A builder of machining centres for wood and panels needs a permanent-magnet AC servo motor with a terminal box to drive a feed axis through a gearbox. It buys on yearly call-off, 5,000 motors a year. Its service staff also exchange motors at customers' sites, so every motor must fit the same bolts, hub and cables. Position must not be lost while the machine is off.

The motor hangs by its flange in dusty air of up to 40 °C, with gearbox oil at the shaft. The flange is 140 mm square with a 110 j6 pilot and four M10 bolts on a 165 mm circle. The plain shaft end is 24 k6 × 50 mm with an M8 centre thread. The drive stands in a cabinet and reads a resolver at 7 V, 10 kHz. Its screened cables, 12 and 8.8 mm thick, must go in with their plugs on.

The maker is a motor works with press, machine, winding and assembly shops. Its suppliers forge, extrude, cast in sand, dies and wax, mould plastics and rubber, sinter, fabricate sheet, plate, paint and assemble electronics.

| Need | Target or limit |
|---|---|
| Continuous torque at standstill | 12 N m |
| Peak torque | 43.5 N m |
| Top speed | 4,500 rpm |
| Drive, on 400 to 480 V mains | 13.2 A continuous, 59 A peak (amplitude) |
| Load at middle of shaft end | 1,000 N belt pull, 2 kg hub |
| Bearing life at 3,000 rpm | 15,000 h |
| Rotor inertia | at most 0.005 kg m² |
| Length behind flange face | at most 345 mm |
| Width across the body | at most 155 mm |
| Terminal box above shaft axis | at most 110 mm |
| Mass | at most 18 kg |
| Sealing | IP65 |
| Price | at most 850 euros |

The designer's answer:

**1. What sizes the motor**

Three cases govern. Holding 12 N m at standstill heats the winding with no fan. Peak torque together with belt pull loads the shaft. At 4,500 rpm the motor's own voltage must stay below what a 400 V supply can give.

**2. A slim, long rotor**

I choose a stator of 125 mm outside and 84 mm bore, 120 mm long. A shorter, wider motor could use the full 155 mm. With a 94 mm bore it needs only 120 × (84/94)² = 96 mm of stack. But inertia grows with the fourth power of diameter, so it rises by a quarter, to the 0.005 kg m² limit, and the body overhangs the flange.

The slim rotor has about 0.004 kg m²: 0.0031 for a solid 76 × 120 mm steel core and 0.00085 for 32 magnets of 17 g.

**3. A winding matched to the drive**

There are 24 slots and 8 poles. Each of the 12 coils spans three slots, exactly one pole. Four coils of 20 turns in series give 80 turns a phase and 87 V per 1,000 rpm between lines. That equals 1.02 N m per ampere of amplitude, so 12 N m takes 11.8 A. Magnets 100 K hotter are about a tenth weaker and may take 13.1 A. At 4,500 rpm the voltage is 87 × 4.5 = 392 V.

Coils wound on single teeth, with 12 slots, would shorten the winding heads. Their winding factor is 0.866, so 80 turns would need 13.6 A, over the drive's 13.2 A. More turns would mean thinner wire.

Three 0.85 mm strands make 1.7 mm², which carries 8.3 A rms at 4.9 A/mm². The copper loses about 80 W hot. At standstill one phase can carry all 11.8 A, at 6.9 A/mm², and two thirds of this heat. Some 0.16 m² of painted surface, at 12 W/m²K, sheds that with a rise of about 42 K.

Polyester liners and wedges insulate the slots. Film rings part the two tiers of coils, and sleeves part the heads from the housing. Three thermistors, one on each phase, trip at 140 °C.

**4. Magnets that stay on, with little cogging**

Magnets 3 mm thick sit on the core between small nibs. At 4,500 rpm each pulls outward with 0.017 × 471² × 0.0395 = 149 N. Glue alone would have to carry that hot, so two layers of glass tape, 0.5 mm in all, go round them at about 13 MPa. A steel sleeve would carry eddy currents. The running clearance is 0.5 mm.

Cogging repeats every 15°, so the magnets stand in four rings, each 3.75° ahead of the last. Two kinds of rotor sheet, each used both ways up, give all four positions. The price aim decides where they come from: the 84 mm disc that falls out of each stator sheet makes a rotor sheet.

**5. One casting from flange to stator**

The housing is A356 aluminium with the flange cast on. An extruded tube with a bolted flange needs a cheaper die, but adds a joint, a seal and screws at the loaded end. Iron would turn a housing of about 2.5 kg into 6.7 kg and put the motor over 18 kg. At this volume a gravity die pays, and it serves the price.

The stator is a shrink fit with 0.20 mm interference. At 180 °C the housing bore grows by about 0.43 mm, so it drops over the stack. With both at 120 °C, about 0.08 mm remains of the nominal fit.

**6. Shaft and bearings**

A 6206 sits in front and a 6205 behind, with centres 212.5 mm apart. Belt, hub and rotor weight put about 1,280 N on the front bearing. With its 19.5 kN rating, life is (19,500/1,280)³ million turns, or about 19,600 h at 3,000 rpm.

At the root of the 24 mm shaft end, 25 N m of bending gives 18 MPa and 43.5 N m gives 16 MPa of shear. Together that is 33 MPa, or about 66 MPa with the notch of the 1 mm root radius; C45 endures over 200 MPa.

The rear bearing locates the shaft, between a shoulder and a circlip in its seat. A wave spring preloads the front one. Locating the front bearing would hold the shaft end more steadily, but needs a retainer between bearing and rotor, out of reach once the rotor is in. The price of my choice is that the shaft end draws back about 0.2 mm when hot.

**7. Position feedback behind the rear bearing**

A bought 7 V, 10 kHz frameless resolver is keyed to the shaft, in line with the magnets. Three clamps hold its stator, so it can be turned to zero. A board behind it counts turns on a lithium cell while the drive is off. Cell, plugs and headers are rated for 125 °C or more.

**8. A terminal box for exchange on site**

The entry seal is slit and the plate's window is one opening, so the power cable can go in first with its plug on. The 17 mm of window then left is too short for a feedback plug as long as its 18.6 mm socket. A steel bar clamps jackets and screens into bare saddles in the lid. The 60 A power plug covers the 59 A peak and leaves 13 mm under the roof for its cores.

Phase leads pass the rear bearing wall in a slit grommet. Loops in front of the wall let the sockets come out 35 mm.

**9. Keeping dust and oil out**

A 30 × 50 × 7 fluororubber seal faces the gearbox oil. O-rings at the rear housing and cover, and the lid gasket, are squeezed by 20 %; the entry bead by 22 %.

**Making**

- Housing and rear housing: gravity die-cast, turned from both ends, drilled, painted. Casting draft stays on unmachined faces.
- Rear cover, lid and entry plate: die-cast A380. Cover and lid are machined at their sealing faces; the entry plate is only tumbled. All three are painted.
- Stator and rotor sheets: one stamping die, then laser-welded into packs.
- Shaft: turned, keyways milled, seal track hardened, seats ground.
- Rotor end plates: blanked from aluminium plate, then bored.
- Resolver clamps and cable clamp: stamped steel, zinc plated.
- Slot liners and wedges: cut from polyester channel. Barriers and sleeves: die-cut film, rolled.
- Grommet and entry seal: moulded rubber. Lid gasket: die-cut. Terminal carrier: injection moulded.
- Feedback board: FR4, etched, placed and soldered. Rating plate: stamped aluminium, lacquered.
- Bought: magnets, wire, bearings, resolver, shaft seal, O-rings, plugs, cell and screws.

**Assembly and service**

1. Stack and weld the stator, insulate and wind it, fit the head sleeves and varnish. Shrink the housing over it.
2. Press the end plates and four rotor packs on the shaft and fit their circlip and the resolver key. Glue the magnets, wind and cure the bandage, magnetise and balance.
3. Press on the front bearing. Fit the rear bearing, its circlip and the O-ring to the rear housing, press this on by the bearing's inner ring and fit the shaft circlip.
4. Lay in the wave spring and guide the rotor to 50 mm before home. Pass the sockets through the wall, fit the grommet round the leads, then close with four M5 screws.
5. Press in the shaft seal. Fit the resolver, lock the rotor with direct current, turn the resolver stator to zero and clamp it.
6. Fit terminals, earth screw, board, cover and box.

Four screws open the cover to the cell and board; the resolver lies beyond the board. Changing a bearing means drawing the rotor.

**Check against the brief**

| Target | Verdict |
|---|---|
| 12 N m at standstill | Not shown: 11.8 A, perhaps 13.1 A hot, of 13.2 A; hot field and hottest phase to be worked out, then tested |
| 43.5 N m peak | Shaft met, 66 MPa of over 200; to be tested for torque: 43 A without saturation, 59 A available |
| 4,500 rpm | Not shown under load: 392 V leaves 8 V on 400 V mains for voltage drops and cold magnets, to be worked out; the buyer must say if its drive can weaken the field |
| Drive current and mains | Continuous current and top-speed voltage open, as above; peak current to be tested |
| Belt pull and hub | Met, 66 MPa of over 200 with peak torque |
| Bearing life | Met for fatigue, about 19,600 h against 15,000 h; grease life to be worked out |
| Inertia | Met, about 0.004 of 0.005 kg m² |
| Length behind flange | Met, 312 of 345 mm |
| Width | Met, 140.6 of 155 mm over the rating plate |
| Box above axis | Met, 97.5 of 110 mm |
| Mass | Met, 16 of 18 kg |
| IP65 | To be tested |
| Position kept while off | To be tested; turns are counted on the cell, whose life on 0.8 Ah must be worked out |
| Flange and shaft end | Sizes met: 140, 110, 165 and 24 × 50 mm, M8; the pilot's j6 isn't in the model yet |
| Cables with plugs on | Power plug met, 26 × 7 mm through a window 29 mm long; feedback plug open: window and passage must be longer, or the plug shorter |
| Price | Not costed, quotes needed against 850 euros; served by rotor sheets from the stator's offcut, two sheet kinds for four magnet positions, and gravity dies |

**Weak spots**

- At 12 N m and 3,000 rpm the winding may reach about 135 °C, close to the 140 °C trip. This is an estimate to be tested; if it holds, less torque can be rated there.
- The shrink fit loosens with heat, and the widest bore keeps less than the nominal 0.08 mm. Tolerances must be set to leave some, and its hold must be proven on a hot motor.
- Cold, the same fit stretches the housing wall at up to 0.2/125 × 70 GPa = 112 MPa, above the yield of as-cast A356, so the castings must be sound there and heat-treated to T6, which isn't specified yet.
- The magnetised rotor enters with 0.5 mm clearance, so it needs a guided fixture.
- A short circuit at speed may weaken hot magnets. This is to be worked out, then tested.

design.py (build123d, millimetres) builds the pieces and their assembly, and ends with product, the parts list, where each made piece names the folder of its shop programs. Its other words: bodies: what moves as one, the first standing still; joins: how the copies of a body hold; joints: a tree, each at 0 in the pose drawn; cables: drawn only; order: each copy with the way it comes from, and how far; show: about six seconds of the product at work; stands: false if it is held, hung or bolted down; mounted: what a wall, door or bench holds; in_place: wound, tied or threaded where it sits; yearly: how many are made in a year; spec: the ratings, loads, sizes and flows of such a product; drives: what moves each axis; tools: tool points with their payload. Part 1 of 3:

FILE: design.py
"""Permanent-magnet AC servo motor, frame 140, 12 N m, with multiturn resolver and terminal box.

Pieces on the motor's axis have that axis as z, from the flange face to the rear, and the terminal box toward +y.
"""
from functools import cache
from math import cos, degrees, hypot, radians, sin, sqrt, tan

from build123d import *


FLANGE, FLANGE_T, FLANGE_R = 140, 14.5, 10
FLANGE_DRAFT, FLANGE_BACK_DRAFT = 1.5, 1
FLANGE_EDGE = FLANGE / 2 * (1 - tan(radians(FLANGE_DRAFT)))
BOLT_CIRCLE, BOLT_HOLE, BOLT_CHAMFER, FLANGE_BLEND = 165, 11, 1.2, 1.2
PILOT_D, PILOT_H = 110, 3.5
RECESS_D, RECESS_FLOOR = 100, 9
HUB_D, HUB_FACE = 57, 2
RIBS, RIB_W, RIB_FACE = 8, 3, 4.5
JIG_CIRCLE, JIG_FIRST, JIG_HOLE, JIG_DEPTH = 70, 112.5, 3.3, 3
AXIS_HEIGHT = FLANGE / 2

# Ribbed body; corners of one quarter as (x, y, radius)
BODY_END, BODY_R, FLAT_HALF, BELLY = 208, 69, 24.5, 69.7
TIE_X, TIE_Y, TIE_RIB_R = 58.5, 38.5, 5
BODY_EDGE_R, BODY_ROOT_R = 0.8, 2
TOP_FLAT = [(0, FLANGE / 2), (FLAT_HALF, 68.7, BODY_EDGE_R)]
GATE_FLAT = [(0, BELLY + 2.4), (FLAT_HALF, BELLY + 1.3, BODY_EDGE_R)]  # as cast; milled to BELLY
STEPS = [(25, 60.7), (43, 59.8, BODY_EDGE_R), (43.5, 44.5), (TIE_X + TIE_RIB_R, TIE_Y + TIE_RIB_R, TIE_RIB_R), (TIE_X + TIE_RIB_R, 25.1), (FLANGE / 2, FLAT_HALF, BODY_EDGE_R)]
PLATE_L, PLATE_W, PLATE_T, PLATE_R, PLATE_START = 76, 43, 0.6, 2, 20

# Castings
STOCK, BORE_STOCK, DIE_STOCK = 1.5, 1.1, 0.6  # to machine: on gravity castings, at the mouth of their bores, on die castings
DRAFT, CORE_DRAFT, SHORT_DRAFT, BORE_DRAFT = 1.5, 1.5, 3, 0.6
LEAD_IN = 0.5
EDGE_BREAK, BELLY_BREAK_AT = 0.3, FLANGE_T + 3  # on the housing's cut edges that a hand meets; along the underside it starts behind the flange

# Stator, 24 slots
STATOR_D, STATOR_BORE, STATOR_SHRINK = 125, 84, 0.2
SHEET_T, SHEETS, STACK_START = 0.5, 240, 55
STACK_L = SHEET_T * SHEETS
STACK_END, STACK_MID = STACK_START + STACK_L, STACK_START + STACK_L / 2
SLOTS, TOOTH_W, SLOT_MOUTH, SLOT_TOP, SLOT_BOTTOM, SLOT_R = 24, 5.2, 2.4, 43.2, 55.3, 1.75
SLOT_PITCH = 360 / SLOTS
WELDS, WELD_FIRST, WELD_NOTCH_D = 6, 30, 3
LINER_T, LINER_OVER, WEDGE_T, WEDGE_LAP = 0.5, 3, 0.5, 3.5

# Winding: single layer in two tiers, 12 coils of 20 turns, 4 in series a phase, star connected
# With 0.9 T in the air gap, 80 turns give 87 V at 1000 rpm between two lines and 1.02 N m for each ampere of amplitude.
COILS, COIL_SPAN, COIL_FIRST = SLOTS // 2, 3 * SLOT_PITCH, 60
COIL_STRAIGHT, COIL_CRANK, BUNDLE_W, BUNDLE_R = LINER_OVER + 0.5, 7, 8.4, 3
INNER_TIER, OUTER_TIER = (43.6, 50.7), (52.2, 59.6)
HEAD_BEND = STACK_L / 2 + COIL_STRAIGHT + COIL_CRANK
BARRIER_R, BARRIER_T, BARRIER_W, BARRIER_RISE, BARRIER_GAP = 51.1, 0.25, 8.6, 2.4, 2
LACE_W, LACE_T = 2, 0.3
SLEEVE_R, SLEEVE_T, SLEEVE_L = OUTER_TIER[1] + 0.05, 0.5, 23.5
SENSOR_COILS, SENSOR_SIZE, STAR_COIL, STAR_SIZE = (0, 2, 4), (2.5, 8), COILS - 2, (4, 12)  # one thermistor on each phase

# Rotor of about 0.004 kg m2, 8 poles in 4 rings, each a quarter of a slot ahead of the last
POLES, RINGS, POLE_ARC = 8, 4, 36
CORE_D, CORE_BORE, MAGNET_T, BANDAGE_T = 76, 36, 3, 0.5
CORE_HOLE_D, CORE_HOLE_CIRCLE = 8, 52
MAGNET_END_PLAY = 0.4  # a magnet fits between the next packs' nibs even where its own pack is half a sheet short
NIB_H, NIB_R, NIB_PLAY = 0.8, 0.3, 0.1  # nibs between the magnets; play in degrees a side
KEY_W, KEY_DEPTH, KEY_PLAY = 8, 2.5, 0.1
END_PLATE_T, END_PLATE_BORE, BALANCE_HOLE_D, BALANCE_CIRCLE = 5, 35.97, 11, 60  # bore 36 P7
MAGNET_D = CORE_D + 2 * MAGNET_T
ROTOR_D = MAGNET_D + 2 * BANDAGE_T

# Bearings as (bore, outside, width) and their places
FRONT_BEARING, FRONT_BEARING_AT = (30, 62, 16), 15
REAR_BEARING, REAR_BEARING_AT = (25, 52, 15), 228
FRONT_BEARING_END, REAR_BEARING_END = FRONT_BEARING_AT + FRONT_BEARING[2], REAR_BEARING_AT + REAR_BEARING[2]
K5, H7, P9 = 0.01, 0.02, -0.02  # middle of the tolerance of shaft seats, of housing seats and of a tight keyway
SPRING_H, SPRING_T, SPRING_BORE, SPRING_D, SPRING_WAVES = 2.4, 0.6, 52, 61, 4
SPRING_AT = FRONT_BEARING_AT - SPRING_H
SEAL_D, SEAL_W = 50, 7
SEAL_END = HUB_FACE + 0.5 + SEAL_W
TRACK_D, TRACK_END, TRACK_CONE = 29.9, SEAL_END + 3, 1  # the lip's track, 30 h11 to DIN 3760, plunge-ground; the front bearing passes it without touching

# Circlips as (groove diameter, thickness, width, groove width)
SHAFT_CLIP = (23.9, 1.2, 3, 1.3)  # DIN 471 25
CORE_CLIP = (33, 1.5, 3.9, 1.6)  # DIN 471 35
BORE_CLIP = (55, 2, 4.7, 2.15)  # DIN 472 52
CORE_CLIP_PLAY = 0.3  # the stack is trimmed to length by whole sheets
CORE_CLIP_AT = STACK_END + END_PLATE_T + CORE_CLIP_PLAY

# Inside of the housing
FRONT_WALL, WEB_BORE, FRONT_BOSS_D, INNER_RIB_END = 14, 44, 72, 24
FRONT_BOSS_END = FRONT_BEARING_END - 1
HEAD_ROOM_D, HEAD_ROOM_START = 123, FRONT_BOSS_END + 0.5
SPIGOT_D, SPIGOT_L, SPIGOT_BORE, SPIGOT_PLAY = 126, 8, 117, 0.08  # H7/f7
TIE_THREAD, TIE_DEPTH = 5, 16

# Resolver, size 21
RESOLVER_D, RESOLVER_BORE, RESOLVER_ROTOR_D, RESOLVER_GAP = 52.4, 12.7, 32, 0.3
RESOLVER_AT, RESOLVER_L, RESOLVER_SEAT_L, RESOLVER_NECK_D = 249, 24, 16, 47
RESOLVER_END, HUB_END = RESOLVER_AT + RESOLVER_L, RESOLVER_AT + RESOLVER_SEAT_L
# Each clamp bears with its toe on the resolver and its heel on the rim of a boss; 0.5 N m on the screw between them gives 300 N at the toe.
CLAMP_CIRCLE, CLAMP_ANGLES, CLAMP_L, CLAMP_W, CLAMP_T, CLAMP_TAIL = 62, (90, 210, 330), 12.3, 10, 3, 5
CLAMP_BOSS_D, HEEL_D, HEEL_H = 9, 67.4, 0.5
NUT_THREAD, NUT_PITCH, NUT_AF, NUT_H = 12, 1, 18, 10.8
RESOLVER_KEY_W, RESOLVER_KEY_L, RESOLVER_KEY_DEPTH, RESOLVER_KEY_AT = 3, 12, 1.8, RESOLVER_AT + 11  # DIN 6885 A, in line with the core's keyway

# Shaft; its end is 24 k6 x 50 to DIN 748 with a centre hole M8 after DIN 332 D
SHAFT_END_D, SHAFT_END_L, SHAFT_ROOT_R = 24, 50, 1
CENTRE_THREAD, CENTRE_DEPTH, CENTRE_CONE_D = 8, 19, 11
SHOULDER_D, COLLAR_D, COLLAR_L, NECK_D, RESOLVER_SHOULDER_D = 36, 42, 7, 31, 20
CORE_PRESS, CORE_LEAD_IN, CLIP_LAND_D, CLIP_LAND_END, TAIL_END, TAIL_CENTRE_D = 0.05, 1.5, 35, CORE_CLIP_AT + 6, 285.5, 5
RELIEF_W, RELIEF_DEPTH = 2, 0.3
COLLAR_END = STACK_START - END_PLATE_T

# Rear housing
FOOT_T, REAR_END, REAR_R, ROOT_R, PAD_BLEND = 6, 304, 56.8, 8, 2
FOOT_END = BODY_END + FOOT_T
COVER_X, COVER_Y, COVER_RIB_R = 33.5, 46.5, 4
REAR_TAPER = (REAR_END - FOOT_END) * tan(radians(DRAFT))
WALL_AT, WALL_T, FRONT_ROOM_D, REAR_HUB_D, REAR_HUB_AT, REAR_HUB_BORE = 238, 5, 105, 63, 221, 46
WALL_RIBS, WALL_RIB_H = (30, 150, 210, 270, 330), 12
LEAD_SLOT, NECK_POCKET, NECK_POCKET_DEPTH = (41.5, 10, 46), (52, 11.5, 26), 12  # radius, width and arc
GROMMET_FLANGE_W, GROMMET_LIP_W, GROMMET_T, GROMMET_SLIT = 13, 10.4, 1.5, 1
POST_CIRCLE, POST_ANGLES, POST_D, BOARD_AT = 86, (30, 150, 270), 7.5, 289
PRY_ANGLES, PRY_W, PRY_DEPTH, PRY_ROOT = (15, 90), 6, 1.5, 52  # notches for a blade under the cover's rim

# Rear cover
COVER_T, CROWN_D, CROWN_TOP_D, CROWN_H = 3, 103, 97, 8
CROWN_RIBS, CROWN_RIB_W, CROWN_RIB_H, CROWN_RIB_PROUD = 24, 2, 4.6, 2
COVER_WALL, COVER_SPIGOT_D, COVER_SPIGOT_L, COVER_SPIGOT_BORE, COVER_PLAY = 2.5, 101, 6, 93, 0.1

# O-rings as (bore, cord), in radial grooves
HOUSING_RING, COVER_RING = (120, 2), (97, 1.5)
RING_SQUEEZE, RING_ROOM = 0.2, 1.35

# Terminal box; its pieces have x along the motor, z away from the axis, and their origin in the middle of the pad
BOX_AT, PAD_TOP, BOX_L, BOX_W, BOX_R = 260.5, 70.5, 81, 55, 3
BOX_SCREW_L, BOX_SCREW_W = 72, 46
LID_BASE_H, LID_H, LID_DRAFT, LID_EDGE_R = 9, 27, 5, 2.2
LID_HALF = [(-49.5, 25.5, 3.9), (-41.5, 25.5, 3.9), (-41.5, 18.6, 2.9), (-34, 18.6, 4.5), (-30, 25.5, 4), (27.4, 25.5, 7), (39.5, 13.4, 7)]
MOUTH_FACE, MOUTH_BACK, MOUTH_W, MOUTH_H, MOUTH_R = -49.5, -41.3, 53, 24, 3.5
MOUTH_MID = LID_H - MOUTH_H / 2
ENTRY_T, ENTRY_GAP, ENTRY_SCREWS, WINDOW_D, WINDOW_SPAN, WINDOW_WAIST = 3.5, 1.8, 45, 12.5, 16.5, 9.5
ENTRY_LUG_SPAN, ENTRY_LUG_L, ENTRY_LUG_W = 36, 4, 1.6
CABLES = ((WINDOW_SPAN / 2, 12), (-WINDOW_SPAN / 2, 8.8))  # place and diameter: screened 4G1.5 with a pair, screened 10-core
SEAL_GRIP, PLUG_GRIP, SEAL_SLIT = 0.5, 0.2, 0.05  # of the seal on the cables and in its passage
PASSAGE_W, PASSAGE_H, PASSAGE_R = 31, 15, 6
ENTRY_STOP_D, ENTRY_SEAL_T, BEAD_T, BEAD_W, ENTRY_PLUG_L, MEMBRANE_T = 6.4, 1.6, 2.3, 2, 6, 1
LID_WALL, OPENING_L, OPENING_W, OPENING_CORNER, OPENING_R = 2.5, 70.6, 44.6, 8.6, 3
GASKET_T, GASKET_W, GASKET_SEAT, GASKET_PLAY = 1.5, 3.1, 1.2, 0.3
POCKET_DEPTH, FLOOR_THROUGH, CARRIER_DEPTH, WELL_AT, WELL_L, WELL_W = 12, 11, 7, 4, 35, 33
# The cable clamp squeezes both jackets, with their screens folded back, into bare saddles under the lid's roof
SADDLE_AT, SADDLE_FACE, SADDLE_T, SADDLE_BOSS_D, JACKET_SQUEEZE = -20.5, 10.5, 3, 6, 0.12
BAR_L, BAR_W, BAR_T, BAR_SCREWS, BAR_THREAD_DEPTH = 42, 11, 2.5, 36, 7
EARTH_AT, EARTH_BOSS_D, EARTH_BOSS_H, WASHER_T, SPRING_WASHER_T = -29, 9, 2, 0.8, 0.5

# Terminal carrier, with its origin over the middle of the well
CARRIER_L, CARRIER_W, CARRIER_T, CARRIER_DRAFT = 39, 37, 2.5, 1
CARRIER_SCREWS, EAR_D, PARTITION_T, PARTITION_H = 47, 8, 1.8, 8
SOCKET_ROW, SOCKET_W, SOCKET_R, SOCKET_UP, SOCKET_PLAY, BARB, BARB_W = 8, 7, 1.5, 9, 0.1, 0.7, 3.6
POWER_L, POWER_PITCH, POWER_DOWN, POLE_D, POLE_DEPTH = 23, 7.62, 12, 5, 10
POWER_PLUG_H, LATCH_AT, LATCH_T, LATCH_CATCH = 12, 5, 1.2, 0.5  # plugged in, it leaves 13 under the lid's roof for its cores to turn
SIGNAL_PITCH, SIGNAL_DOWN, CONTACT_GRIP = 3, 9, 0.04
FEEDBACK_SOCKET, SENSOR_SOCKET = (-5.5, 5), (11, 1)  # place across the box, and pairs of pins

# Feedback board
BOARD_D, BOARD_T, BOARD_FLAT, BOARD_HOLE = 95, 1.6, 30, 3.2
HEADER_PITCH, HEADER_W, HEADER_H, PLUG_H = 2, 4.5, 6, 8
DRIVE_HEADER, RESOLVER_HEADER = (-11, 23, 10), (14, 23, 6)  # x, y, pins
CELL_D, CELL_L, CELL_Y = 14.5, 25, -26  # IEC size 1/2 AA
HOLDER_L, HOLDER_W, HOLDER_H, HOLDER_PINS = 34, 17, 12, 30

# Leads
PHASE_D, LINK_D, SIGNAL_D = 2.8, 2, 1  # over the insulation
LANE_R, LEAD_Y, PLUG_LOOP = 51.3, 40, 6
SENSOR_PASS, SENSOR_APART, SENSOR_LANE_R = (15, 37.5), 1.4, 42.5
LOOP_AT, LOOP_R = BODY_END + 7.5, 9  # service loops in front of the bearing wall; they let the sockets come 35 out of their place
PHASE_LOOPS, SENSOR_LOOP = ((37, 124), (41, 138), (46, 142)), 15  # radius and angle of their bights

SMALL_THREAD, SMALL_DEPTH, EARTH_THREAD = 3, 8, 4
CLEARANCE = {3: 3.4, 5: 5.5}
PITCH = {3: 0.5, 4: 0.7, 5: 0.8, 8: 1.25}
UP = (Align.CENTER, Align.CENTER, Align.MIN)
DOWN = (Align.CENTER, Align.CENTER, Align.MAX)


def slope(length, angle):
    return length * tan(radians(angle))


def polar(radius, angle):
    return radius * cos(radians(angle)), radius * sin(radians(angle))


def four(x, y):
    return [(x, y), (-x, y), (-x, -y), (x, -y)]


def mirrored(half):
    """The corners of an outline that is symmetric about x."""
    return [*half, *[(x, -y, *radius) for x, y, *radius in reversed(half) if y]]


def shape(corners, plane=Plane.XY):
    """A sketch through corners (x, y), or (x, y, radius) where they are rounded."""
    area = sum(a[0] * b[1] - b[0] * a[1] for a, b in zip(corners, [*corners[1:], corners[0]]))
    with BuildSketch(plane) as sketch:
        Polygon(*[corner[:2] for corner in corners][::1 if area > 0 else -1], align=None)
        for x, y, radius in (corner for corner in corners if len(corner) == 3):
            fillet(sketch.vertices().sort_by_distance((x, y, 0))[0], radius)
    return sketch.sketch


def section(corners):
    """The half section of a round piece through corners (radius, z)."""
    return shape(corners, Plane.XZ)


def ring(bore, outside, start, end):
    return section([(bore / 2, start), (outside / 2, start), (outside / 2, end), (bore / 2, end)])


def drafted(sketch, height, angle):
    """The sketch extruded, with its sides leaning in by the draft angle."""
    base = Plane(sketch.faces()[0])
    with BuildPart() as prism:
        extrude(sketch, height)
        sides = [face for face in prism.faces() if abs(face.normal_at().dot(base.z_dir)) < 0.01]
        draft(sides, base, angle if height > 0 else -angle)
    return prism.part


def drill_depth(thread, depth):
    return depth + 3 * PITCH[thread]


def tapped_hole(thread, depth):
    """The half section of a blind tapped hole that goes down from z = 0."""
    core, bottom = (thread - PITCH[thread]) / 2, drill_depth(thread, depth)
    return section([(0, 0), (thread / 2, 0), (thread / 2, -depth), (core, -depth), (core, -bottom), (0, -bottom - slope(core, 20))])


@cache
def tap(thread, depth):
    with BuildPart() as hole:
        revolve(tapped_hole(thread, depth), Axis.Z)
    return hole.part


def groove(seat_d, o_ring, middle):
    """Root radius, start and end of an O-ring's groove in a spigot."""
    cord = o_ring[1]
    return seat_d / 2 - cord * (1 - RING_SQUEEZE), middle - cord * RING_ROOM / 2, middle + cord * RING_ROOM / 2


# ---------------------------------------------------------------- housing

BOLTS = four(*polar(BOLT_CIRCLE / 2, 45))
TIES = four(TIE_X, TIE_Y)
JIG_HOLES = [polar(JIG_CIRCLE / 2, JIG_FIRST + 120 * k) for k in range(3)]
PILOT_CUT = [(RECESS_D / 2 - 1, -PILOT_H), (PILOT_D / 2 - LEAD_IN, -PILOT_H), (PILOT_D / 2, LEAD_IN - PILOT_H), (PILOT_D / 2, 0), (FLANGE * 0.72, 0)]
SEAL_CUT = [(HUB_D / 2 + 1, HUB_FACE), (SEAL_D / 2 + 0.4, HUB_FACE), (SEAL_D / 2, HUB_FACE + 1), (SEAL_D / 2, SEAL_END), (WEB_BORE / 2 - 1, SEAL_END)]
STATOR_CUT = [(FLANGE * 0.56, BODY_END), (SPIGOT_D / 2 + LEAD_IN, BODY_END), (SPIGOT_D / 2, BODY_END - 1.5), (SPIGOT_D / 2, STACK_END + 3),
              (STATOR_D / 2, STACK_END + 1), (STATOR_D / 2, STACK_START), (HEAD_ROOM_D / 2, STACK_START), (HEAD_ROOM_D / 2, HEAD_ROOM_START), (HEAD_ROOM_D / 2 - 3, HEAD_ROOM_START)]
FRONT_SEAT_R = (FRONT_BEARING[1] + H7) / 2
FRONT_SEAT_CUT = [(FRONT_SEAT_R + 2 * LEAD_IN, FRONT_BOSS_END + LEAD_IN), (FRONT_SEAT_R, FRONT_BOSS_END - LEAD_IN), (FRONT_SEAT_R, SPRING_AT), (WEB_BORE / 2 - 1, SPRING_AT)]


def body_outline(underside, plane):
    """A round with four flats, four fins and four screw ribs."""
    half = [*TOP_FLAT, *STEPS, *[(x, -y, *radius) for x, y, *radius in reversed([*underside, *STEPS])]]
    with BuildSketch(plane) as outline:
        add(shape([*half, *[(-x, *rest) for x, *rest in reversed(half) if x]]))
        Circle(BODY_R)
        fillet([v for v in outline.vertices() if abs(hypot(v.X, v.Y) - BODY_R) < 0.001], BODY_ROOT_R)
    return outline.sketch


def rib(inner, outer, top, foot):
    """A radial rib along x, from its top edge to its foot."""
    return drafted(shape([(inner, -RIB_W / 2), (outer, -RIB_W / 2), (outer, RIB_W / 2), (inner, RIB_W / 2)], Plane.XY.offset(top)), foot - top, -SHORT_DRAFT)


def flange_and_body():
    """The flange's back leans to each side of the parting, and blends into the ribs."""
    wide = FLANGE / 2 + 8
    with BuildSketch(Plane.XY.offset(-STOCK)) as outline:
        add(shape(mirrored([(-FLANGE / 2, FLANGE_EDGE, FLANGE_R), (0, FLANGE / 2), (FLANGE / 2, FLANGE_EDGE, FLANGE_R)])))
        add(body_outline(GATE_FLAT, Plane.XY))
    with BuildPart() as block:
        extrude(shape([(0, -STOCK), (wide, -STOCK), (wide, FLANGE_T - slope(wide, FLANGE_BACK_DRAFT)), (0, FLANGE_T)], Plane.XZ), wide, both=True)
        extrude(body_outline(GATE_FLAT, Plane.XY), BODY_END + STOCK)
        split(bisect_by=Plane.YZ)
        roots = block.edges().filter_by_position(Axis.Z, FLANGE_T - 2, FLANGE_T).filter_by_position(Axis.X, 1, FLANGE / 2 + 1).filter_by_position(Axis.Y, 4 - wide, wide - 4)
        fillet(roots, FLANGE_BLEND)
        mirror(about=Plane.YZ)
        extrude(outline.sketch, BODY_END + 2 * STOCK, mode=Mode.INTERSECT)
    return block.part


@cache
def housing_casting():
    """Parted in the plane through axis and box; slides form the front recess and the bore."""
    front, end, boss = -PILOT_H - STOCK, BODY_END + STOCK, FRONT_BOSS_END - FRONT_WALL
    bore = lambda z: STATOR_D / 2 - BORE_STOCK - slope(STACK_END - z, BORE_DRAFT)
    seal, seat = SEAL_D / 2 - BORE_STOCK, FRONT_SEAT_R - BORE_STOCK
    with BuildPart() as casting:
        add(flange_and_body())
        # pilot ring, recess, seal hub and ribs
        revolve(section([(0, 0), (0, front), (PILOT_D / 2 + BORE_STOCK, front), (PILOT_D / 2 + BORE_STOCK + slope(-front, SHORT_DRAFT), 0)]), Axis.Z)
        revolve(section([(0, front), (RECESS_D / 2, front), (RECESS_D / 2 - slope(RECESS_FLOOR - front, SHORT_DRAFT), RECESS_FLOOR, 1.5),
                         (HUB_D / 2 + slope(RECESS_FLOOR - HUB_FACE + STOCK, SHORT_DRAFT), RECESS_FLOOR, 1.5), (HUB_D / 2, HUB_FACE - STOCK), (seal, HUB_FACE - STOCK),
                         (seal - slope(SEAL_W, SHORT_DRAFT), SEAL_END - STOCK), (WEB_BORE / 2 + 0.3, SEAL_END - STOCK), (WEB_BORE / 2, SPRING_AT + STOCK), (0, SPRING_AT + STOCK)]), Axis.Z, mode=Mode.SUBTRACT)
        with PolarLocations(0, RIBS):
            add(rib(HUB_D / 2 - 1, RECESS_D / 2 + 1, RIB_FACE, RECESS_FLOOR + 1))
        # bore, bearing boss and inner ribs
        revolve(section([(0, end), (bore(end), end), (bore(FRONT_WALL), FRONT_WALL, 3), (FRONT_BOSS_D / 2 + slope(boss, SHORT_DRAFT), FRONT_WALL, 2), (FRONT_BOSS_D / 2, FRONT_BOSS_END),
                         (seat, FRONT_BOSS_END), (seat - slope(boss, CORE_DRAFT), SPRING_AT + STOCK, 1.5), (0, SPRING_AT + STOCK)]), Axis.Z, mode=Mode.SUBTRACT)
        with PolarLocations(0, RIBS):
            add(rib(FRONT_BOSS_D / 2 - 1, STATOR_D / 2, INNER_RIB_END, FRONT_WALL - 1))
    return casting.part


BOLT_BACK = FLANGE_T - slope(BOLTS[0][0], FLANGE_BACK_DRAFT)
RECESS_RIM, HUB_RIM = RECESS_D / 2 - slope(STOCK, SHORT_DRAFT), HUB_D / 2 + slope(STOCK, SHORT_DRAFT)
HUB_BREAK = [(HUB_RIM - EDGE_BREAK - 1, HUB_FACE - 1), (HUB_RIM + 1, HUB_FACE - 1), (HUB_RIM + 1, HUB_FACE + EDGE_BREAK + 1)]
BELLY_BREAK = [(FLAT_HALF - EDGE_BREAK - 1, -BELLY - 1), (FLAT_HALF + 1, -BELLY - 1), (FLAT_HALF + 1, EDGE_BREAK + 1 - BELLY)]


def make_housing():
    with BuildPart() as housing:
        add(housing_casting())
        revolve(section([*PILOT_CUT, (PILOT_CUT[-1][0], -10), (PILOT_CUT[0][0], -10)]), Axis.Z, mode=Mode.SUBTRACT)
        revolve(section([*SEAL_CUT, (SEAL_CUT[-1][0], 0), (SEAL_CUT[0][0], 0)]), Axis.Z, mode=Mode.SUBTRACT)
        revolve(section([*STATOR_CUT, (STATOR_CUT[-1][0], BODY_END + 2), (STATOR_CUT[0][0], BODY_END + 2)]), Axis.Z, mode=Mode.SUBTRACT)
        revolve(section([*FRONT_SEAT_CUT, (FRONT_SEAT_CUT[-1][0], FRONT_SEAT_CUT[0][1])]), Axis.Z, mode=Mode.SUBTRACT)
        with Locations((0, -BELLY, -PILOT_H)):
            Box(FLANGE, 3, BODY_END + 10, align=(Align.CENTER, Align.MAX, Align.MIN), mode=Mode.SUBTRACT)
        with Locations(*[(x, y, BOLT_BACK + 0.5) for x, y in BOLTS]):
            CounterSinkHole(BOLT_HOLE / 2, BOLT_HOLE / 2 + BOLT_CHAMFER + 0.5, FLANGE_T + 1, 90)
        with Locations(*[Location((x, y, RECESS_FLOOR), (180, 0, 0)) for x, y in JIG_HOLES]):
            Cylinder(JIG_HOLE / 2, JIG_DEPTH, align=DOWN, mode=Mode.SUBTRACT)
        with Locations(*[(x, y, BODY_END) for x, y in TIES]):
            add(tap(TIE_THREAD, TIE_DEPTH), mode=Mode.SUBTRACT)
        # broken edges: round the flange face and its holes, inside the pilot ring, round the hub, and along the underside
        pilot, flange = housing.faces().filter_by(Plane.XY).sort_by(Axis.Z)[:2]
        holes = flange.edges().filter_by(GeomType.CIRCLE).group_by(SortBy.RADIUS)[0]
        chamfer([*flange.outer_wire().edges(), *holes, *pilot.inner_wires()[0].edges()], EDGE_BREAK)
        revolve(section(HUB_BREAK), Axis.Z, mode=Mode.SUBTRACT)
        for side in (-1, 1):
            extrude(shape([(side * x, y) for x, y in BELLY_BREAK], Plane.XY.offset(BELLY_BREAK_AT)), BODY_END, mode=Mode.SUBTRACT)
    return housing.part


def make_rating_plate():
    with BuildPart() as plate:
        with BuildSketch():
            RectangleRounded(PLATE_L, PLATE_W, PLATE_R)
        extrude(amount=PLATE_T)
    return plate.part


# ---------------------------------------------------------------- rear housing; z = 0 at its joint with the housing

def rear(z):
    return z - BODY_END


PAD = Plane((0, PAD_TOP, rear(BOX_AT)), x_dir=(0, 0, 1), z_dir=(0, 1, 0))
BOX_SCREWS = four(BOX_SCREW_L / 2, BOX_SCREW_W / 2)
COVER_SCREWS = four(COVER_X, COVER_Y)
CLAMPS = [polar(CLAMP_CIRCLE / 2, angle) for angle in CLAMP_ANGLES]
POSTS = [polar(POST_CIRCLE / 2, angle) for angle in POST_ANGLES]
CARRIER_HOLES = [(WELL_AT + side * CARRIER_SCREWS / 2, 0) for side in (-1, 1)]
SPIGOT_R, REAR_SEAT_R, RESOLVER_SEAT_R = (SPIGOT_D - SPIGOT_PLAY) / 2, (REAR_BEARING[1] + H7) / 2, (RESOLVER_D + 2 * H7) / 2
HOUSING_GROOVE = groove(SPIGOT_D, HOUSING_RING, 3.5 - SPIGOT_L)
BORE_CLIP_GROOVE = (BORE_CLIP[0] / 2, rear(REAR_BEARING_AT) - BORE_CLIP[3], rear(REAR_BEARING_AT))
SPIGOT_CUT = [(SPIGOT_BORE / 2 - 1, -SPIGOT_L), (SPIGOT_R - LEAD_IN, -SPIGOT_L), (SPIGOT_R, 1 - SPIGOT_L), (SPIGOT_R, 0), (FLANGE * 0.56, 0)]
REAR_SEAT_CUT = [(REAR_SEAT_R + 2 * LEAD_IN, rear(REAR_HUB_AT) - LEAD_IN), (REAR_SEAT_R, rear(REAR_HUB_AT) + LEAD_IN), (REAR_SEAT_R, rear(REAR_BEARING_END)), (REAR_HUB_BORE / 2 - 1, rear(REAR_BEARING_END))]
HUB_FACE_AT = HUB_END - HEEL_H
RESOLVER_CUT = [((CLAMP_CIRCLE + CLAMP_BOSS_D) / 2 + 0.2, rear(HUB_END)), (HEEL_D / 2, rear(HUB_END)), (HEEL_D / 2 - HEEL_H, rear(HUB_FACE_AT)), (RESOLVER_SEAT_R + LEAD_IN, rear(HUB_FACE_AT)),
                (RESOLVER_SEAT_R, rear(HUB_FACE_AT) - LEAD_IN), (RESOLVER_SEAT_R, rear(RESOLVER_AT)), (REAR_HUB_BORE / 2 - 1, rear(RESOLVER_AT))]
COVER_SEAT_CUT = [(REAR_R + 6, rear(REAR_END)), (COVER_SPIGOT_D / 2 + 0.4, rear(REAR_END)), (COVER_SPIGOT_D / 2, rear(REAR_END) - 1),
                  (COVER_SPIGOT_D / 2, rear(REAR_END) - COVER_SPIGOT_L - 1), (COVER_SPIGOT_D / 2 - 1.5, rear(REAR_END) - COVER_SPIGOT_L - 2.5)]


def cover_outline(plane):
    """A round with four screw ribs."""
    with BuildSketch(plane) as outline:
        RectangleRounded(2 * (COVER_X + COVER_RIB_R), 2 * (COVER_Y + COVER_RIB_R), COVER_RIB_R)
        Circle(REAR_R - REAR_TAPER)
    return outline.sketch


def opening_corners(grow=0):
    """The eight-sided opening between pad and lid."""
    x, y, corner = OPENING_L / 2 + grow, OPENING_W / 2 + grow, OPENING_CORNER + grow * (2 - sqrt(2))
    return [(a, b, OPENING_R + grow) for a, b in mirrored([(-x, y - corner), (corner - x, y), (x - corner, y), (x, y - corner)])]


def rounded(length, width, radius, plane=Plane.XY):
    return shape([(x, y, radius) for x, y in four(length / 2, width / 2)], plane)


def curved_slot(radius, width, arc, z):
    with BuildSketch(Plane.XY.offset(z)) as slot:
        SlotArc(Edge.make_circle(radius, start_angle=90 - arc / 2, end_angle=90 + arc / 2), width)
    return slot.sketch


def front_room():
    """What the front core leaves free, up to the bearing wall."""
    front, wall, hub = -SPIGOT_L - STOCK, rear(WALL_AT), rear(REAR_HUB_AT)
    return [(0, front), (SPIGOT_BORE / 2, front), (SPIGOT_BORE / 2 - slope(-front, SHORT_DRAFT), 0, 1.5), (FRONT_ROOM_D / 2, 0, 2), (FRONT_ROOM_D / 2 - slope(wall, CORE_DRAFT), wall, 2),
            (REAR_HUB_D / 2 + slope(wall - hub, SHORT_DRAFT), wall, 2), (REAR_HUB_D / 2, hub), (REAR_SEAT_R - BORE_STOCK, hub), (REAR_SEAT_R - STOCK - 0.2, rear(REAR_BEARING_END) - STOCK),
            (REAR_HUB_BORE / 2 + 0.3, rear(REAR_BEARING_END) - STOCK), (REAR_HUB_BORE / 2, rear(RESOLVER_AT) + STOCK), (0, rear(RESOLVER_AT) + STOCK)]


def back_room():
    """What the rear core leaves free, behind the bearing wall."""
    end, wall, hub, mouth = rear(REAR_END) + STOCK, rear(WALL_AT + WALL_T), rear(HUB_END) + STOCK, COVER_SPIGOT_D / 2 - BORE_STOCK
    return [(0, end), (mouth, end), (mouth - slope(end - wall, 1), wall, 2), (REAR_HUB_D / 2 + slope(hub - wall, CORE_DRAFT), wall, 2), (REAR_HUB_D / 2, hub),
            (RESOLVER_SEAT_R - BORE_STOCK, hub), (RESOLVER_SEAT_R - STOCK - 0.2, rear(RESOLVER_AT) + STOCK), (0, rear(RESOLVER_AT) + STOCK)]


def pad_on_ribs(height):
    """The screw ribs with the flat between them, and the box pad that blends into it."""
    with BuildPart() as block:
        add(drafted(rounded(2 * (COVER_X + COVER_RIB_R + REAR_TAPER), 2 * (COVER_Y + COVER_RIB_R + REAR_TAPER), COVER_RIB_R + REAR_TAPER, Plane.XY.offset(FOOT_T)), height, DRAFT))
        add(drafted(rounded(BOX_L, BOX_W, BOX_R, PAD.offset(STOCK)), -25, -DRAFT))
        flat = next(face for face in block.faces() if face.inner_wires())
        fillet(flat.inner_wires()[0].edges(), PAD_BLEND)
    return block.part


@cache
def rear_housing_casting():
    """Drawn along the axis; a slide forms the box pad with its pocket and well."""
    end, wall = rear(REAR_END) + STOCK, rear(WALL_AT + WALL_T)
    with BuildPart() as casting:
        add(drafted(body_outline(GATE_FLAT, Plane.XY.offset(-STOCK)), FOOT_T + STOCK, DRAFT))
        add(pad_on_ribs(end - FOOT_T))
        revolve(section([(0, 1), (REAR_R + ROOT_R + 1, 1), (REAR_R + ROOT_R + 1, FOOT_T), (REAR_R, FOOT_T, ROOT_R), (REAR_R - slope(end - FOOT_T, DRAFT), end), (0, end)]), Axis.Z)
        revolve(section([(0, 0), (0, -SPIGOT_L - STOCK), (SPIGOT_R + BORE_STOCK, -SPIGOT_L - STOCK), (SPIGOT_R + STOCK, 0)]), Axis.Z)
        # the neck that ties the box pad to the foot plate; pocket, earth boss and well
        add(drafted(rounded(16, 2 * FLAT_HALF - 2, 1, Plane((0, BODY_R - 1, FOOT_T + 4), x_dir=(0, 0, 1), z_dir=(0, 1, 0))), -22, -DRAFT))
        add(drafted(shape(opening_corners(), PAD.offset(STOCK)), -POCKET_DEPTH - STOCK, SHORT_DRAFT), mode=Mode.SUBTRACT)
        with Locations(PAD.offset(-POCKET_DEPTH - 1)), Locations((EARTH_AT, 0)):
            Cone(EARTH_BOSS_D / 2 + 0.3, EARTH_BOSS_D / 2, EARTH_BOSS_H + 1, align=UP)
        with BuildSketch(PAD.offset(-POCKET_DEPTH)), Locations((WELL_AT, 0)):
            RectangleRounded(WELL_L, WELL_W, 3)
        extrude(amount=-14, taper=SHORT_DRAFT, mode=Mode.SUBTRACT)
        # the two rooms, with bearing wall and hub between them
        revolve(section(front_room()), Axis.Z, mode=Mode.SUBTRACT)
        revolve(section(back_room()), Axis.Z, mode=Mode.SUBTRACT)
        with Locations(*[Rot(0, 0, angle) for angle in WALL_RIBS]):
            add(rib(REAR_HUB_D / 2 - 1, FRONT_ROOM_D / 2 + 0.5, rear(WALL_AT) - WALL_RIB_H, rear(WALL_AT) + 1))
        with Locations(*[(x, y, wall - 1) for x, y in CLAMPS]):
            height = rear(HUB_END) + STOCK - wall + 1
            Cone(CLAMP_BOSS_D / 2 + slope(height, CORE_DRAFT), CLAMP_BOSS_D / 2, height, align=UP)
        with BuildSketch(Plane.XY.offset(rear(BOARD_AT))):
            with Locations(*[Rot(0, 0, angle) for angle in POST_ANGLES]), Locations((POST_CIRCLE / 2 + 3, 0)):
                SlotCenterToCenter(6, POST_D)
        extrude(amount=wall - rear(BOARD_AT) - 1, taper=-1)
        # curved slot for the winding's leads, and a pocket that cores out the neck
        extrude(curved_slot(*LEAD_SLOT, rear(WALL_AT) - 2), WALL_T + 3, taper=SHORT_DRAFT, mode=Mode.SUBTRACT)
        extrude(curved_slot(*NECK_POCKET, -1), NECK_POCKET_DEPTH + 1, taper=SHORT_DRAFT, mode=Mode.SUBTRACT)
    return casting.part


def make_rear_housing():
    end = rear(REAR_END)
    with BuildPart() as housing:
        add(rear_housing_casting())
        revolve(section([*SPIGOT_CUT, (SPIGOT_CUT[-1][0], -SPIGOT_L - 2), (SPIGOT_CUT[0][0], -SPIGOT_L - 2)]), Axis.Z, mode=Mode.SUBTRACT)
        revolve(ring(2 * HOUSING_GROOVE[0], SPIGOT_D + 2, *HOUSING_GROOVE[1:]), Axis.Z, mode=Mode.SUBTRACT)
        revolve(section([*REAR_SEAT_CUT, (REAR_SEAT_CUT[-1][0], REAR_SEAT_CUT[0][1])]), Axis.Z, mode=Mode.SUBTRACT)
        revolve(ring(REAR_HUB_BORE, 2 * BORE_CLIP_GROOVE[0], *BORE_CLIP_GROOVE[1:]), Axis.Z, mode=Mode.SUBTRACT)
        revolve(section([*RESOLVER_CUT, (RESOLVER_CUT[-1][0], rear(HUB_END) + 2), (RESOLVER_CUT[0][0], rear(HUB_END) + 2)]), Axis.Z, mode=Mode.SUBTRACT)
        revolve(section([*COVER_SEAT_CUT, (COVER_SEAT_CUT[-1][0], end + 2), (COVER_SEAT_CUT[0][0], end + 2)]), Axis.Z, mode=Mode.SUBTRACT)
        with Locations((0, -BELLY)):
            Box(FLANGE, 3, 3 * FOOT_T, align=(Align.CENTER, Align.MAX, Align.CENTER), mode=Mode.SUBTRACT)
        with Locations(*TIES):
            Cylinder(CLEARANCE[TIE_THREAD] / 2, FOOT_T, align=UP, mode=Mode.SUBTRACT)
        for holes, face in ((COVER_SCREWS, REAR_END), (CLAMPS, HUB_FACE_AT), (POSTS, BOARD_AT)):
            with Locations(*[(x, y, rear(face)) for x, y in holes]):
                add(tap(SMALL_THREAD, SMALL_DEPTH), mode=Mode.SUBTRACT)
        with BuildSketch(Plane.XY.offset(end)), Locations(*[Rot(0, 0, angle) for angle in PRY_ANGLES]), Locations((PRY_ROOT + PRY_W, 0)):
            SlotOverall(2 * PRY_W, PRY_W)
        extrude(amount=-PRY_DEPTH, mode=Mode.SUBTRACT)
        # pad face, gasket seat and the threads of the terminal box
        extrude(rounded(BOX_L + 2, BOX_W + 2, BOX_R, PAD), 2, mode=Mode.SUBTRACT)
        extrude(shape(opening_corners(GASKET_W + GASKET_PLAY), PAD), -GASKET_SEAT, mode=Mode.SUBTRACT)
        with Locations(PAD), Locations(*BOX_SCREWS):
            add(tap(SMALL_THREAD, SMALL_DEPTH), mode=Mode.SUBTRACT)
        with Locations(PAD.offset(-POCKET_DEPTH)):
            with Locations(CARRIER_HOLES[0]):
                add(tap(SMALL_THREAD, CARRIER_DEPTH), mode=Mode.SUBTRACT)
            with Locations(CARRIER_HOLES[1]):
                Cylinder(SMALL_THREAD / 2, FLOOR_THROUGH, align=DOWN, mode=Mode.SUBTRACT)
        with Locations(PAD.offset(EARTH_BOSS_H - POCKET_DEPTH)), Locations((EARTH_AT, 0)):
            Cylinder(EARTH_THREAD / 2, FLOOR_THROUGH + EARTH_BOSS_H, align=DOWN, mode=Mode.SUBTRACT)
    return housing.part


# ---------------------------------------------------------------- rear cover; z = 0 on its seat

COVER_SPIGOT_R = (COVER_SPIGOT_D - COVER_PLAY) / 2
COVER_GROOVE = groove(COVER_SPIGOT_D, COVER_RING, -COVER_SPIGOT_L / 2 - 0.3)
COVER_CUT = [(COVER_SPIGOT_BORE / 2 - 1, -COVER_SPIGOT_L), (COVER_SPIGOT_R - 0.4, -COVER_SPIGOT_L), (COVER_SPIGOT_R, 0.8 - COVER_SPIGOT_L), (COVER_SPIGOT_R, 0), (REAR_R + 6, 0)]


def crown_rib():
    """It stands on the rim and leans against the crown, along x."""
    inner, foot = CROWN_TOP_D / 2 - 1.5, CROWN_RIB_W / 2 + slope(CROWN_RIB_H, SHORT_DRAFT)
    levels = ((COVER_T, CROWN_D / 2, foot), (COVER_T + CROWN_RIB_H, CROWN_TOP_D / 2, CROWN_RIB_W / 2))
    with BuildPart() as gusset:
        loft([shape(mirrored([(inner, half), (crown + CROWN_RIB_PROUD, half)]), Plane.XY.offset(z)) for z, crown, half in levels])
    return gusset.part


@cache
def cover_casting():
    front, roof = -COVER_SPIGOT_L - DIE_STOCK, CROWN_H - COVER_WALL
    with BuildPart() as casting:
        add(drafted(cover_outline(Plane.XY.offset(-DIE_STOCK)), COVER_T + DIE_STOCK, SHORT_DRAFT))
        revolve(section([(0, front), (COVER_SPIGOT_R + DIE_STOCK / 2, front), (COVER_SPIGOT_R + DIE_STOCK + 0.1, 0), (CROWN_D / 2, COVER_T), (CROWN_TOP_D / 2, CROWN_H, 2), (0, CROWN_H)]), Axis.Z)
        with PolarLocations(0, CROWN_RIBS):
            add(crown_rib())
        revolve(section([(0, front), (COVER_SPIGOT_BORE / 2, front), (COVER_SPIGOT_BORE / 2 - slope(roof - front, SHORT_DRAFT), roof, 1.5), (0, roof)]), Axis.Z, mode=Mode.SUBTRACT)
    return casting.part


def make_rear_cover():
    with BuildPart() as cover:
        add(cover_casting())
        revolve(section([*COVER_CUT, (COVER_CUT[-1][0], -COVER_SPIGOT_L - 2), (COVER_CUT[0][0], -COVER_SPIGOT_L - 2)]), Axis.Z, mode=Mode.SUBTRACT)
        revolve(ring(2 * COVER_GROOVE[0], COVER_SPIGOT_D + 2, *COVER_GROOVE[1:]), Axis.Z, mode=Mode.SUBTRACT)
        with Locations(*COVER_SCREWS):
            Cylinder(CLEARANCE[SMALL_THREAD] / 2, COVER_T, align=UP, mode=Mode.SUBTRACT)
    return cover.part


# ---------------------------------------------------------------- terminal box

MOUTH = Plane((MOUTH_FACE, 0, MOUTH_MID), x_dir=(0, 1, 0), z_dir=(-1, 0, 0))
ENTRY_HOLES = [(side * ENTRY_SCREWS / 2, 0) for side in (-1, 1)]
ENTRY_LUGS = four(ENTRY_LUG_SPAN / 2, (MOUTH_H - ENTRY_LUG_W) / 2 - 0.2)
BAR_HOLES = [(SADDLE_AT, side * BAR_SCREWS / 2) for side in (-1, 1)]


def saddles():
    """A rib across the lid with a seat for each cable, and a screw boss on each wall."""
    face, height = Plane.XY.offset(SADDLE_FACE), LID_H - LID_WALL - SADDLE_FACE + 0.5
    with BuildPart() as rib:
        with BuildSketch(face, mode=Mode.PRIVATE) as plan, Locations((SADDLE_AT, 0)):
            Rectangle(SADDLE_T, BAR_SCREWS)
            with GridLocations(0, BAR_SCREWS + SADDLE_BOSS_D, 1, 2):
                SlotCenterToCenter(SADDLE_BOSS_D, SADDLE_BOSS_D, rotation=90)
        add(drafted(plan.sketch, height, -SHORT_DRAFT))
        with Locations((SADDLE_AT, 0)):
            Box(BOX_L, OPENING_W + 1, LID_H, align=UP, mode=Mode.INTERSECT)
        for y, cable in CABLES:
            top, lean = SADDLE_FACE + cable * (1 - JACKET_SQUEEZE), slope(cable, SHORT_DRAFT)
            half = [(SADDLE_FACE - 1, cable / 2 + lean), (top, cable / 2, cable / 2 - 0.1)]
            extrude(shape(mirrored(half), Plane((SADDLE_AT, y, 0), x_dir=(0, 0, 1), z_dir=(1, 0, 0))), SADDLE_BOSS_D, both=True, mode=Mode.SUBTRACT)
    return rib.part

@cache
def lid_casting():
    """Parted at the top of its base; a slide forms the cable passage."""
    parting, low = Plane.XY.offset(LID_BASE_H), LID_H - MOUTH_H
    face, dome_h = MOUTH_FACE - DIE_STOCK, LID_H - LID_BASE_H
    with BuildPart() as casting:
        add(drafted(shape(mirrored(LID_HALF), parting), dome_h, LID_DRAFT))
        fillet(casting.faces().sort_by(Axis.Z)[-1].edges(), LID_EDGE_R)
        add(drafted(rounded(BOX_L, BOX_W, BOX_R, parting), -LID_BASE_H - DIE_STOCK, DRAFT))
        # flange of the cable mouth
        with BuildPart():
            half = [(low, MOUTH_W / 2 - slope(LID_BASE_H - low, DRAFT), MOUTH_R), (LID_BASE_H, MOUTH_W / 2), (LID_H, MOUTH_W / 2 - slope(dome_h, DRAFT), MOUTH_R)]
            extrude(shape(mirrored(half), Plane((face, 0, 0), x_dir=(0, 0, 1), z_dir=(1, 0, 0))), MOUTH_BACK - face + BOX_R + 1)
            extrude(shape([(MOUTH_BACK, LID_BASE_H), (MOUTH_BACK - slope(dome_h + 1, LID_DRAFT), LID_H + 1), (0, LID_H + 1), (0, LID_BASE_H)], Plane.XZ), MOUTH_W, both=True, mode=Mode.SUBTRACT)
        add(drafted(shape(opening_corners(), Plane.XY.offset(-DIE_STOCK)), LID_H - LID_WALL + DIE_STOCK, SHORT_DRAFT), mode=Mode.SUBTRACT)
        add(drafted(rounded(PASSAGE_W, PASSAGE_H, PASSAGE_R, MOUTH.offset(DIE_STOCK)), -21, 2), mode=Mode.SUBTRACT)
        add(saddles())
    return casting.part


def make_terminal_lid():
    with BuildPart() as lid:
        add(lid_casting())
        Box(2 * BOX_L, 2 * BOX_W, 2, align=DOWN, mode=Mode.SUBTRACT)
        extrude(rounded(MOUTH_W + 4, MOUTH_H + 4, 1, MOUTH), 2, mode=Mode.SUBTRACT)
        with Locations(*BOX_SCREWS):
            Cylinder(CLEARANCE[SMALL_THREAD] / 2, LID_BASE_H, align=UP, mode=Mode.SUBTRACT)
        with Locations(MOUTH), Locations(*ENTRY_HOLES):
            Cylinder(SMALL_THREAD / 2, MOUTH_BACK - MOUTH_FACE + 0.5, align=DOWN, mode=Mode.SUBTRACT)
        with Locations(*[Location((x, y, SADDLE_FACE), (180, 0, 0)) for x, y in BAR_HOLES]):
            add(tap(SMALL_THREAD, BAR_THREAD_DEPTH), mode=Mode.SUBTRACT)
    return lid.part


def cable_clamp_corners():
    """A bar with a fork for a screw at each end."""
    fork = CLEARANCE[SMALL_THREAD] / 2
    end = [(BAR_L / 2, BAR_W / 2, 1.5), (BAR_L / 2, fork, 1.2), (BAR_SCREWS / 2 - fork, fork, fork - 0.2)]
    return [*mirrored(end), *[(-x, -y, radius) for x, y, radius in mirrored(end)]]


def make_cable_clamp():
    with BuildPart() as bar:
        extrude(shape(cable_clamp_corners()), BAR_T)
    return bar.part


def make_entry_plate():
    """Its screws draw it down on two stops and four lugs, which set the squeeze of the seal."""
    bore, stop, lean = CLEARANCE[SMALL_THREAD] / 2, ENTRY_STOP_D / 2, slope(ENTRY_GAP, SHORT_DRAFT)
    with BuildPart() as plate:
        add(drafted(rounded(MOUTH_W, MOUTH_H, MOUTH_R), ENTRY_T, SHORT_DRAFT))
        fillet(plate.faces().sort_by(Axis.Z)[-1].edges(), 0.8)
        with BuildSketch() as window:
            with GridLocations(WINDOW_SPAN, 0, 2, 1):
                Circle(WINDOW_D / 2)
            Rectangle(WINDOW_SPAN, WINDOW_WAIST)
            fillet([v for v in window.vertices() if abs(v.X) < WINDOW_SPAN / 2], 3)
        extrude(amount=ENTRY_T, taper=-SHORT_DRAFT, mode=Mode.SUBTRACT)
        with Locations(*ENTRY_HOLES):
            Cone(stop - lean, stop, ENTRY_GAP, align=DOWN)
            Cone(bore + lean, bore, ENTRY_GAP, align=DOWN, mode=Mode.SUBTRACT)
            Cone(bore, bore + slope(ENTRY_T, SHORT_DRAFT), ENTRY_T, align=UP, mode=Mode.SUBTRACT)
        with Locations(*ENTRY_LUGS):
            add(drafted(rounded(ENTRY_LUG_L, ENTRY_LUG_W, 0.5), -ENTRY_GAP, SHORT_DRAFT))
    return plate.part


@cache
def entry_seal_moulding():
    """A bead seals on the lid, and the plug on the power and feedback cables; membranes shut their holes until they are cut out."""
    with BuildPart() as seal:
        extrude(rounded(MOUTH_W - 1, MOUTH_H - 1, MOUTH_R), -ENTRY_SEAL_T)
        extrude(rounded(PASSAGE_W + 2 * BEAD_W, PASSAGE_H + 2 * BEAD_W, PASSAGE_R + BEAD_W), -BEAD_T)
        add(drafted(rounded(PASSAGE_W + PLUG_GRIP, PASSAGE_H + PLUG_GRIP, PASSAGE_R, Plane.XY.offset(-ENTRY_GAP)), -ENTRY_PLUG_L, 2))
        for x, cable in CABLES:
            with Locations((x, 0)):
                Cylinder((cable - SEAL_GRIP) / 2, ENTRY_GAP + ENTRY_PLUG_L - MEMBRANE_T, align=DOWN, mode=Mode.SUBTRACT)
        with BuildSketch():
            with GridLocations(ENTRY_SCREWS + ENTRY_STOP_D, 0, 2, 1):
                SlotCenterToCenter(ENTRY_STOP_D, ENTRY_STOP_D + 0.4)
            with Locations(*ENTRY_LUGS):
                RectangleRounded(ENTRY_LUG_L + 0.6, ENTRY_LUG_W + 0.6, 0.5)
        extrude(amount=-ENTRY_SEAL_T, mode=Mode.SUBTRACT)
    return seal.part


def make_entry_seal():
    """A knife cut from each hole to the edge lets it go round cables that have their plugs on; the passage presses the cuts shut."""
    with BuildPart() as seal:
        add(entry_seal_moulding())
        with Locations(*[(x, 0.5 - (cable - SEAL_GRIP) / 2) for x, cable in CABLES]):
            Box(SEAL_SLIT, MOUTH_H, ENTRY_GAP + ENTRY_PLUG_L, align=(Align.CENTER, Align.MAX, Align.MAX), mode=Mode.SUBTRACT)
    return seal.part


def make_lid_gasket():
    with BuildPart() as gasket:
        extrude(shape(opening_corners(GASKET_W)), GASKET_T)
        extrude(shape(opening_corners()), GASKET_T, mode=Mode.SUBTRACT)
    return gasket.part


POLE_PLACES = [(0, k * POWER_PITCH) for k in (-1, 0, 1)]


def socket_length(pairs):
    return pairs * SIGNAL_PITCH + 3.6


SOCKETS = [(-SOCKET_ROW, 0, POWER_L), *[(SOCKET_ROW, y, socket_length(pairs)) for y, pairs in (FEEDBACK_SOCKET, SENSOR_SOCKET)]]


def make_terminal_carrier():
    """A plate over the well with a window for each socket; a partition parts power from signals."""
    with BuildPart() as carrier:
        with BuildSketch():
            RectangleRounded(CARRIER_L, CARRIER_W, 4)
            SlotCenterToCenter(CARRIER_SCREWS, EAR_D)
        extrude(amount=CARRIER_T, taper=CARRIER_DRAFT)
        add(drafted(rounded(PARTITION_T, CARRIER_W - 3, 0.6, Plane.XY.offset(CARRIER_T)), PARTITION_H, CARRIER_DRAFT))
        with BuildSketch():
            for x, y, length in SOCKETS:
                with Locations((x, y)):
                    RectangleRounded(SOCKET_W + 2 * SOCKET_PLAY, length + 2 * SOCKET_PLAY, SOCKET_R)
            with GridLocations(CARRIER_SCREWS, 0, 2, 1):
                Circle(CLEARANCE[SMALL_THREAD] / 2)
        extrude(amount=CARRIER_T, mode=Mode.SUBTRACT)
    return carrier.part


def socket_shell(length, down):
    """Slim enough to pass the slot in the bearing wall; it snaps into the carrier from below, and z = 0 is the carrier's top."""
    end = length / 2
    with BuildPart() as shell:
        extrude(rounded(SOCKET_W, length, SOCKET_R, Plane.XY.offset(-down)), down + SOCKET_UP)
        with Locations((0, 0, -CARRIER_T)):
            Box(BARB_W, length + 2.4, 1.2, align=DOWN)
        extrude(shape([(-end, 3), (-end - BARB, 0), (end + BARB, 0), (end, 3)], Plane.YZ), BARB_W / 2, both=True)
    return shell.part


def poles():
    """One is square, so that the plug goes in one way only."""
    with BuildSketch(Plane.XY.offset(SOCKET_UP)) as pattern:
        with Locations(POLE_PLACES[0]):
            RectangleRounded(POLE_D, POLE_D, 0.5)
        with Locations(*POLE_PLACES[1:]):
            Circle(POLE_D / 2)
    return pattern.sketch


def make_power_socket():
    with BuildPart() as socket:
        add(socket_shell(POWER_L, POWER_DOWN))
        extrude(poles(), -POLE_DEPTH, mode=Mode.SUBTRACT)
        with Locations((0, 0, LATCH_AT)), GridLocations(0, POWER_L, 1, 2):
            Box(BARB_W, 2 * LATCH_CATCH, 2, align=UP, mode=Mode.SUBTRACT)
    return socket.part


def make_power_plug():
    """In its socket's coordinates; a latch at each end hooks into the socket."""
    end, hook, root = POWER_L / 2, LATCH_AT + 2, SOCKET_UP + POWER_PLUG_H - 2
    latch = [(end, root), (end + LATCH_T + 0.3, root), (end + LATCH_T + 0.3, LATCH_AT), (end + 0.3, LATCH_AT), (end - LATCH_CATCH, hook), (end + 0.3, hook), (end + 0.3, root - 2), (end, root - 2)]
    with BuildPart() as plug:
        extrude(rounded(SOCKET_W, POWER_L, SOCKET_R, Plane.XY.offset(SOCKET_UP)), POWER_PLUG_H)
        extrude(poles(), 0.5 - POLE_DEPTH)
        for side in (-1, 1):
            extrude(shape([(side * y, z) for y, z in latch], Plane.YZ), BARB_W / 2 - 0.2, both=True)
        with Locations((0, 0, SOCKET_UP + POWER_PLUG_H)), Locations(*POLE_PLACES):
            Cylinder(POLE_D / 2 - 0.5, POWER_PLUG_H / 2, align=DOWN, mode=Mode.SUBTRACT)
    return plug.part


def make_panel_socket(pairs):
    """Signal socket in two rows."""
    with BuildPart() as socket:
        add(socket_shell(socket_length(pairs), SIGNAL_DOWN))
        with Locations((0, 0, SOCKET_UP)), GridLocations(SIGNAL_PITCH, SIGNAL_PITCH, 2, pairs):
            Box(2.5, 2.5, 6, align=DOWN, mode=Mode.SUBTRACT)
    return socket.part


LEAD_HOLES = [*[(y, LEAD_Y, PHASE_D) for _, y in POLE_PLACES], (*SENSOR_PASS, SENSOR_APART + SIGNAL_D)]


def make_lead_grommet():
    """Lines the slot in the bearing wall; the winding's leads are pressed into it through slits. z = 0 on the front of the wall."""
    radius, width, arc = LEAD_SLOT
    with BuildPart() as grommet:
        extrude(curved_slot(radius, GROMMET_FLANGE_W, arc, 0), -GROMMET_T)
        extrude(curved_slot(radius, width, arc, 0), WALL_T, taper=SHORT_DRAFT)
        extrude(curved_slot(radius, GROMMET_LIP_W, arc, WALL_T), GROMMET_T, taper=25)
        for x, y, hole in LEAD_HOLES:
            with Locations((x, y)):
                Hole(hole / 2)
                Box(GROMMET_SLIT, GROMMET_FLANGE_W, 4 * WALL_T, align=(Align.CENTER, Align.MAX, Align.CENTER), mode=Mode.SUBTRACT)
    return grommet.part


# ---------------------------------------------------------------- stator

def slot_half_width(radius):
    """Between parallel teeth."""
    return slope(radius, SLOT_PITCH / 2) - TOOTH_W / 2 / cos(radians(SLOT_PITCH / 2))


def flank(radius, inset, *corner):
    """A point that far inside the slot's flank."""
    return radius, slot_half_width(radius) - inset / cos(radians(SLOT_PITCH / 2)), *corner


def slot_corners(start, inset=0):
    """The slot along x, from that radius to its bottom."""
    return mirrored([flank(start, inset), flank(SLOT_BOTTOM - inset, inset, SLOT_R - inset)])


def slot_outline():
    mouth = STATOR_BORE / 2 - 1
    return [(mouth, SLOT_MOUTH / 2), (SLOT_TOP, SLOT_MOUTH / 2), *slot_corners(SLOT_TOP), (SLOT_TOP, -SLOT_MOUTH / 2), (mouth, -SLOT_MOUTH / 2)]


SLOT_ANGLES = [SLOT_PITCH * (k + 0.5) for k in range(SLOTS)]
COIL_ANGLES = [COIL_FIRST + 2 * SLOT_PITCH * k for k in range(COILS)]
LACE_ANGLES = [angle + SLOT_PITCH for angle in COIL_ANGLES]
SHEET_D = STATOR_D + STATOR_SHRINK
LINER_L, LINER_START = STACK_L + 2 * LINER_OVER, SLOT_TOP + 0.1


@cache
def make_stator_sheet():
    with BuildPart() as sheet:
        with BuildSketch():
            Circle(SHEET_D / 2)
            Circle(STATOR_BORE / 2, mode=Mode.SUBTRACT)
            with PolarLocations(0, SLOTS, start_angle=SLOT_ANGLES[0]):
                add(shape(slot_outline()), mode=Mode.SUBTRACT)
            with PolarLocations(SHEET_D / 2, WELDS, start_angle=WELD_FIRST):
                Circle(WELD_NOTCH_D / 2, mode=Mode.SUBTRACT)
        extrude(amount=SHEET_T)
    return sheet.part


@cache
def make_slot_liner():
    with BuildPart() as liner:
        extrude(shape(slot_corners(LINER_START)), LINER_L / 2, both=True)
        extrude(shape(slot_corners(SLOT_TOP, LINER_T)), LINER_L / 2, both=True, mode=Mode.SUBTRACT)
    return liner.part
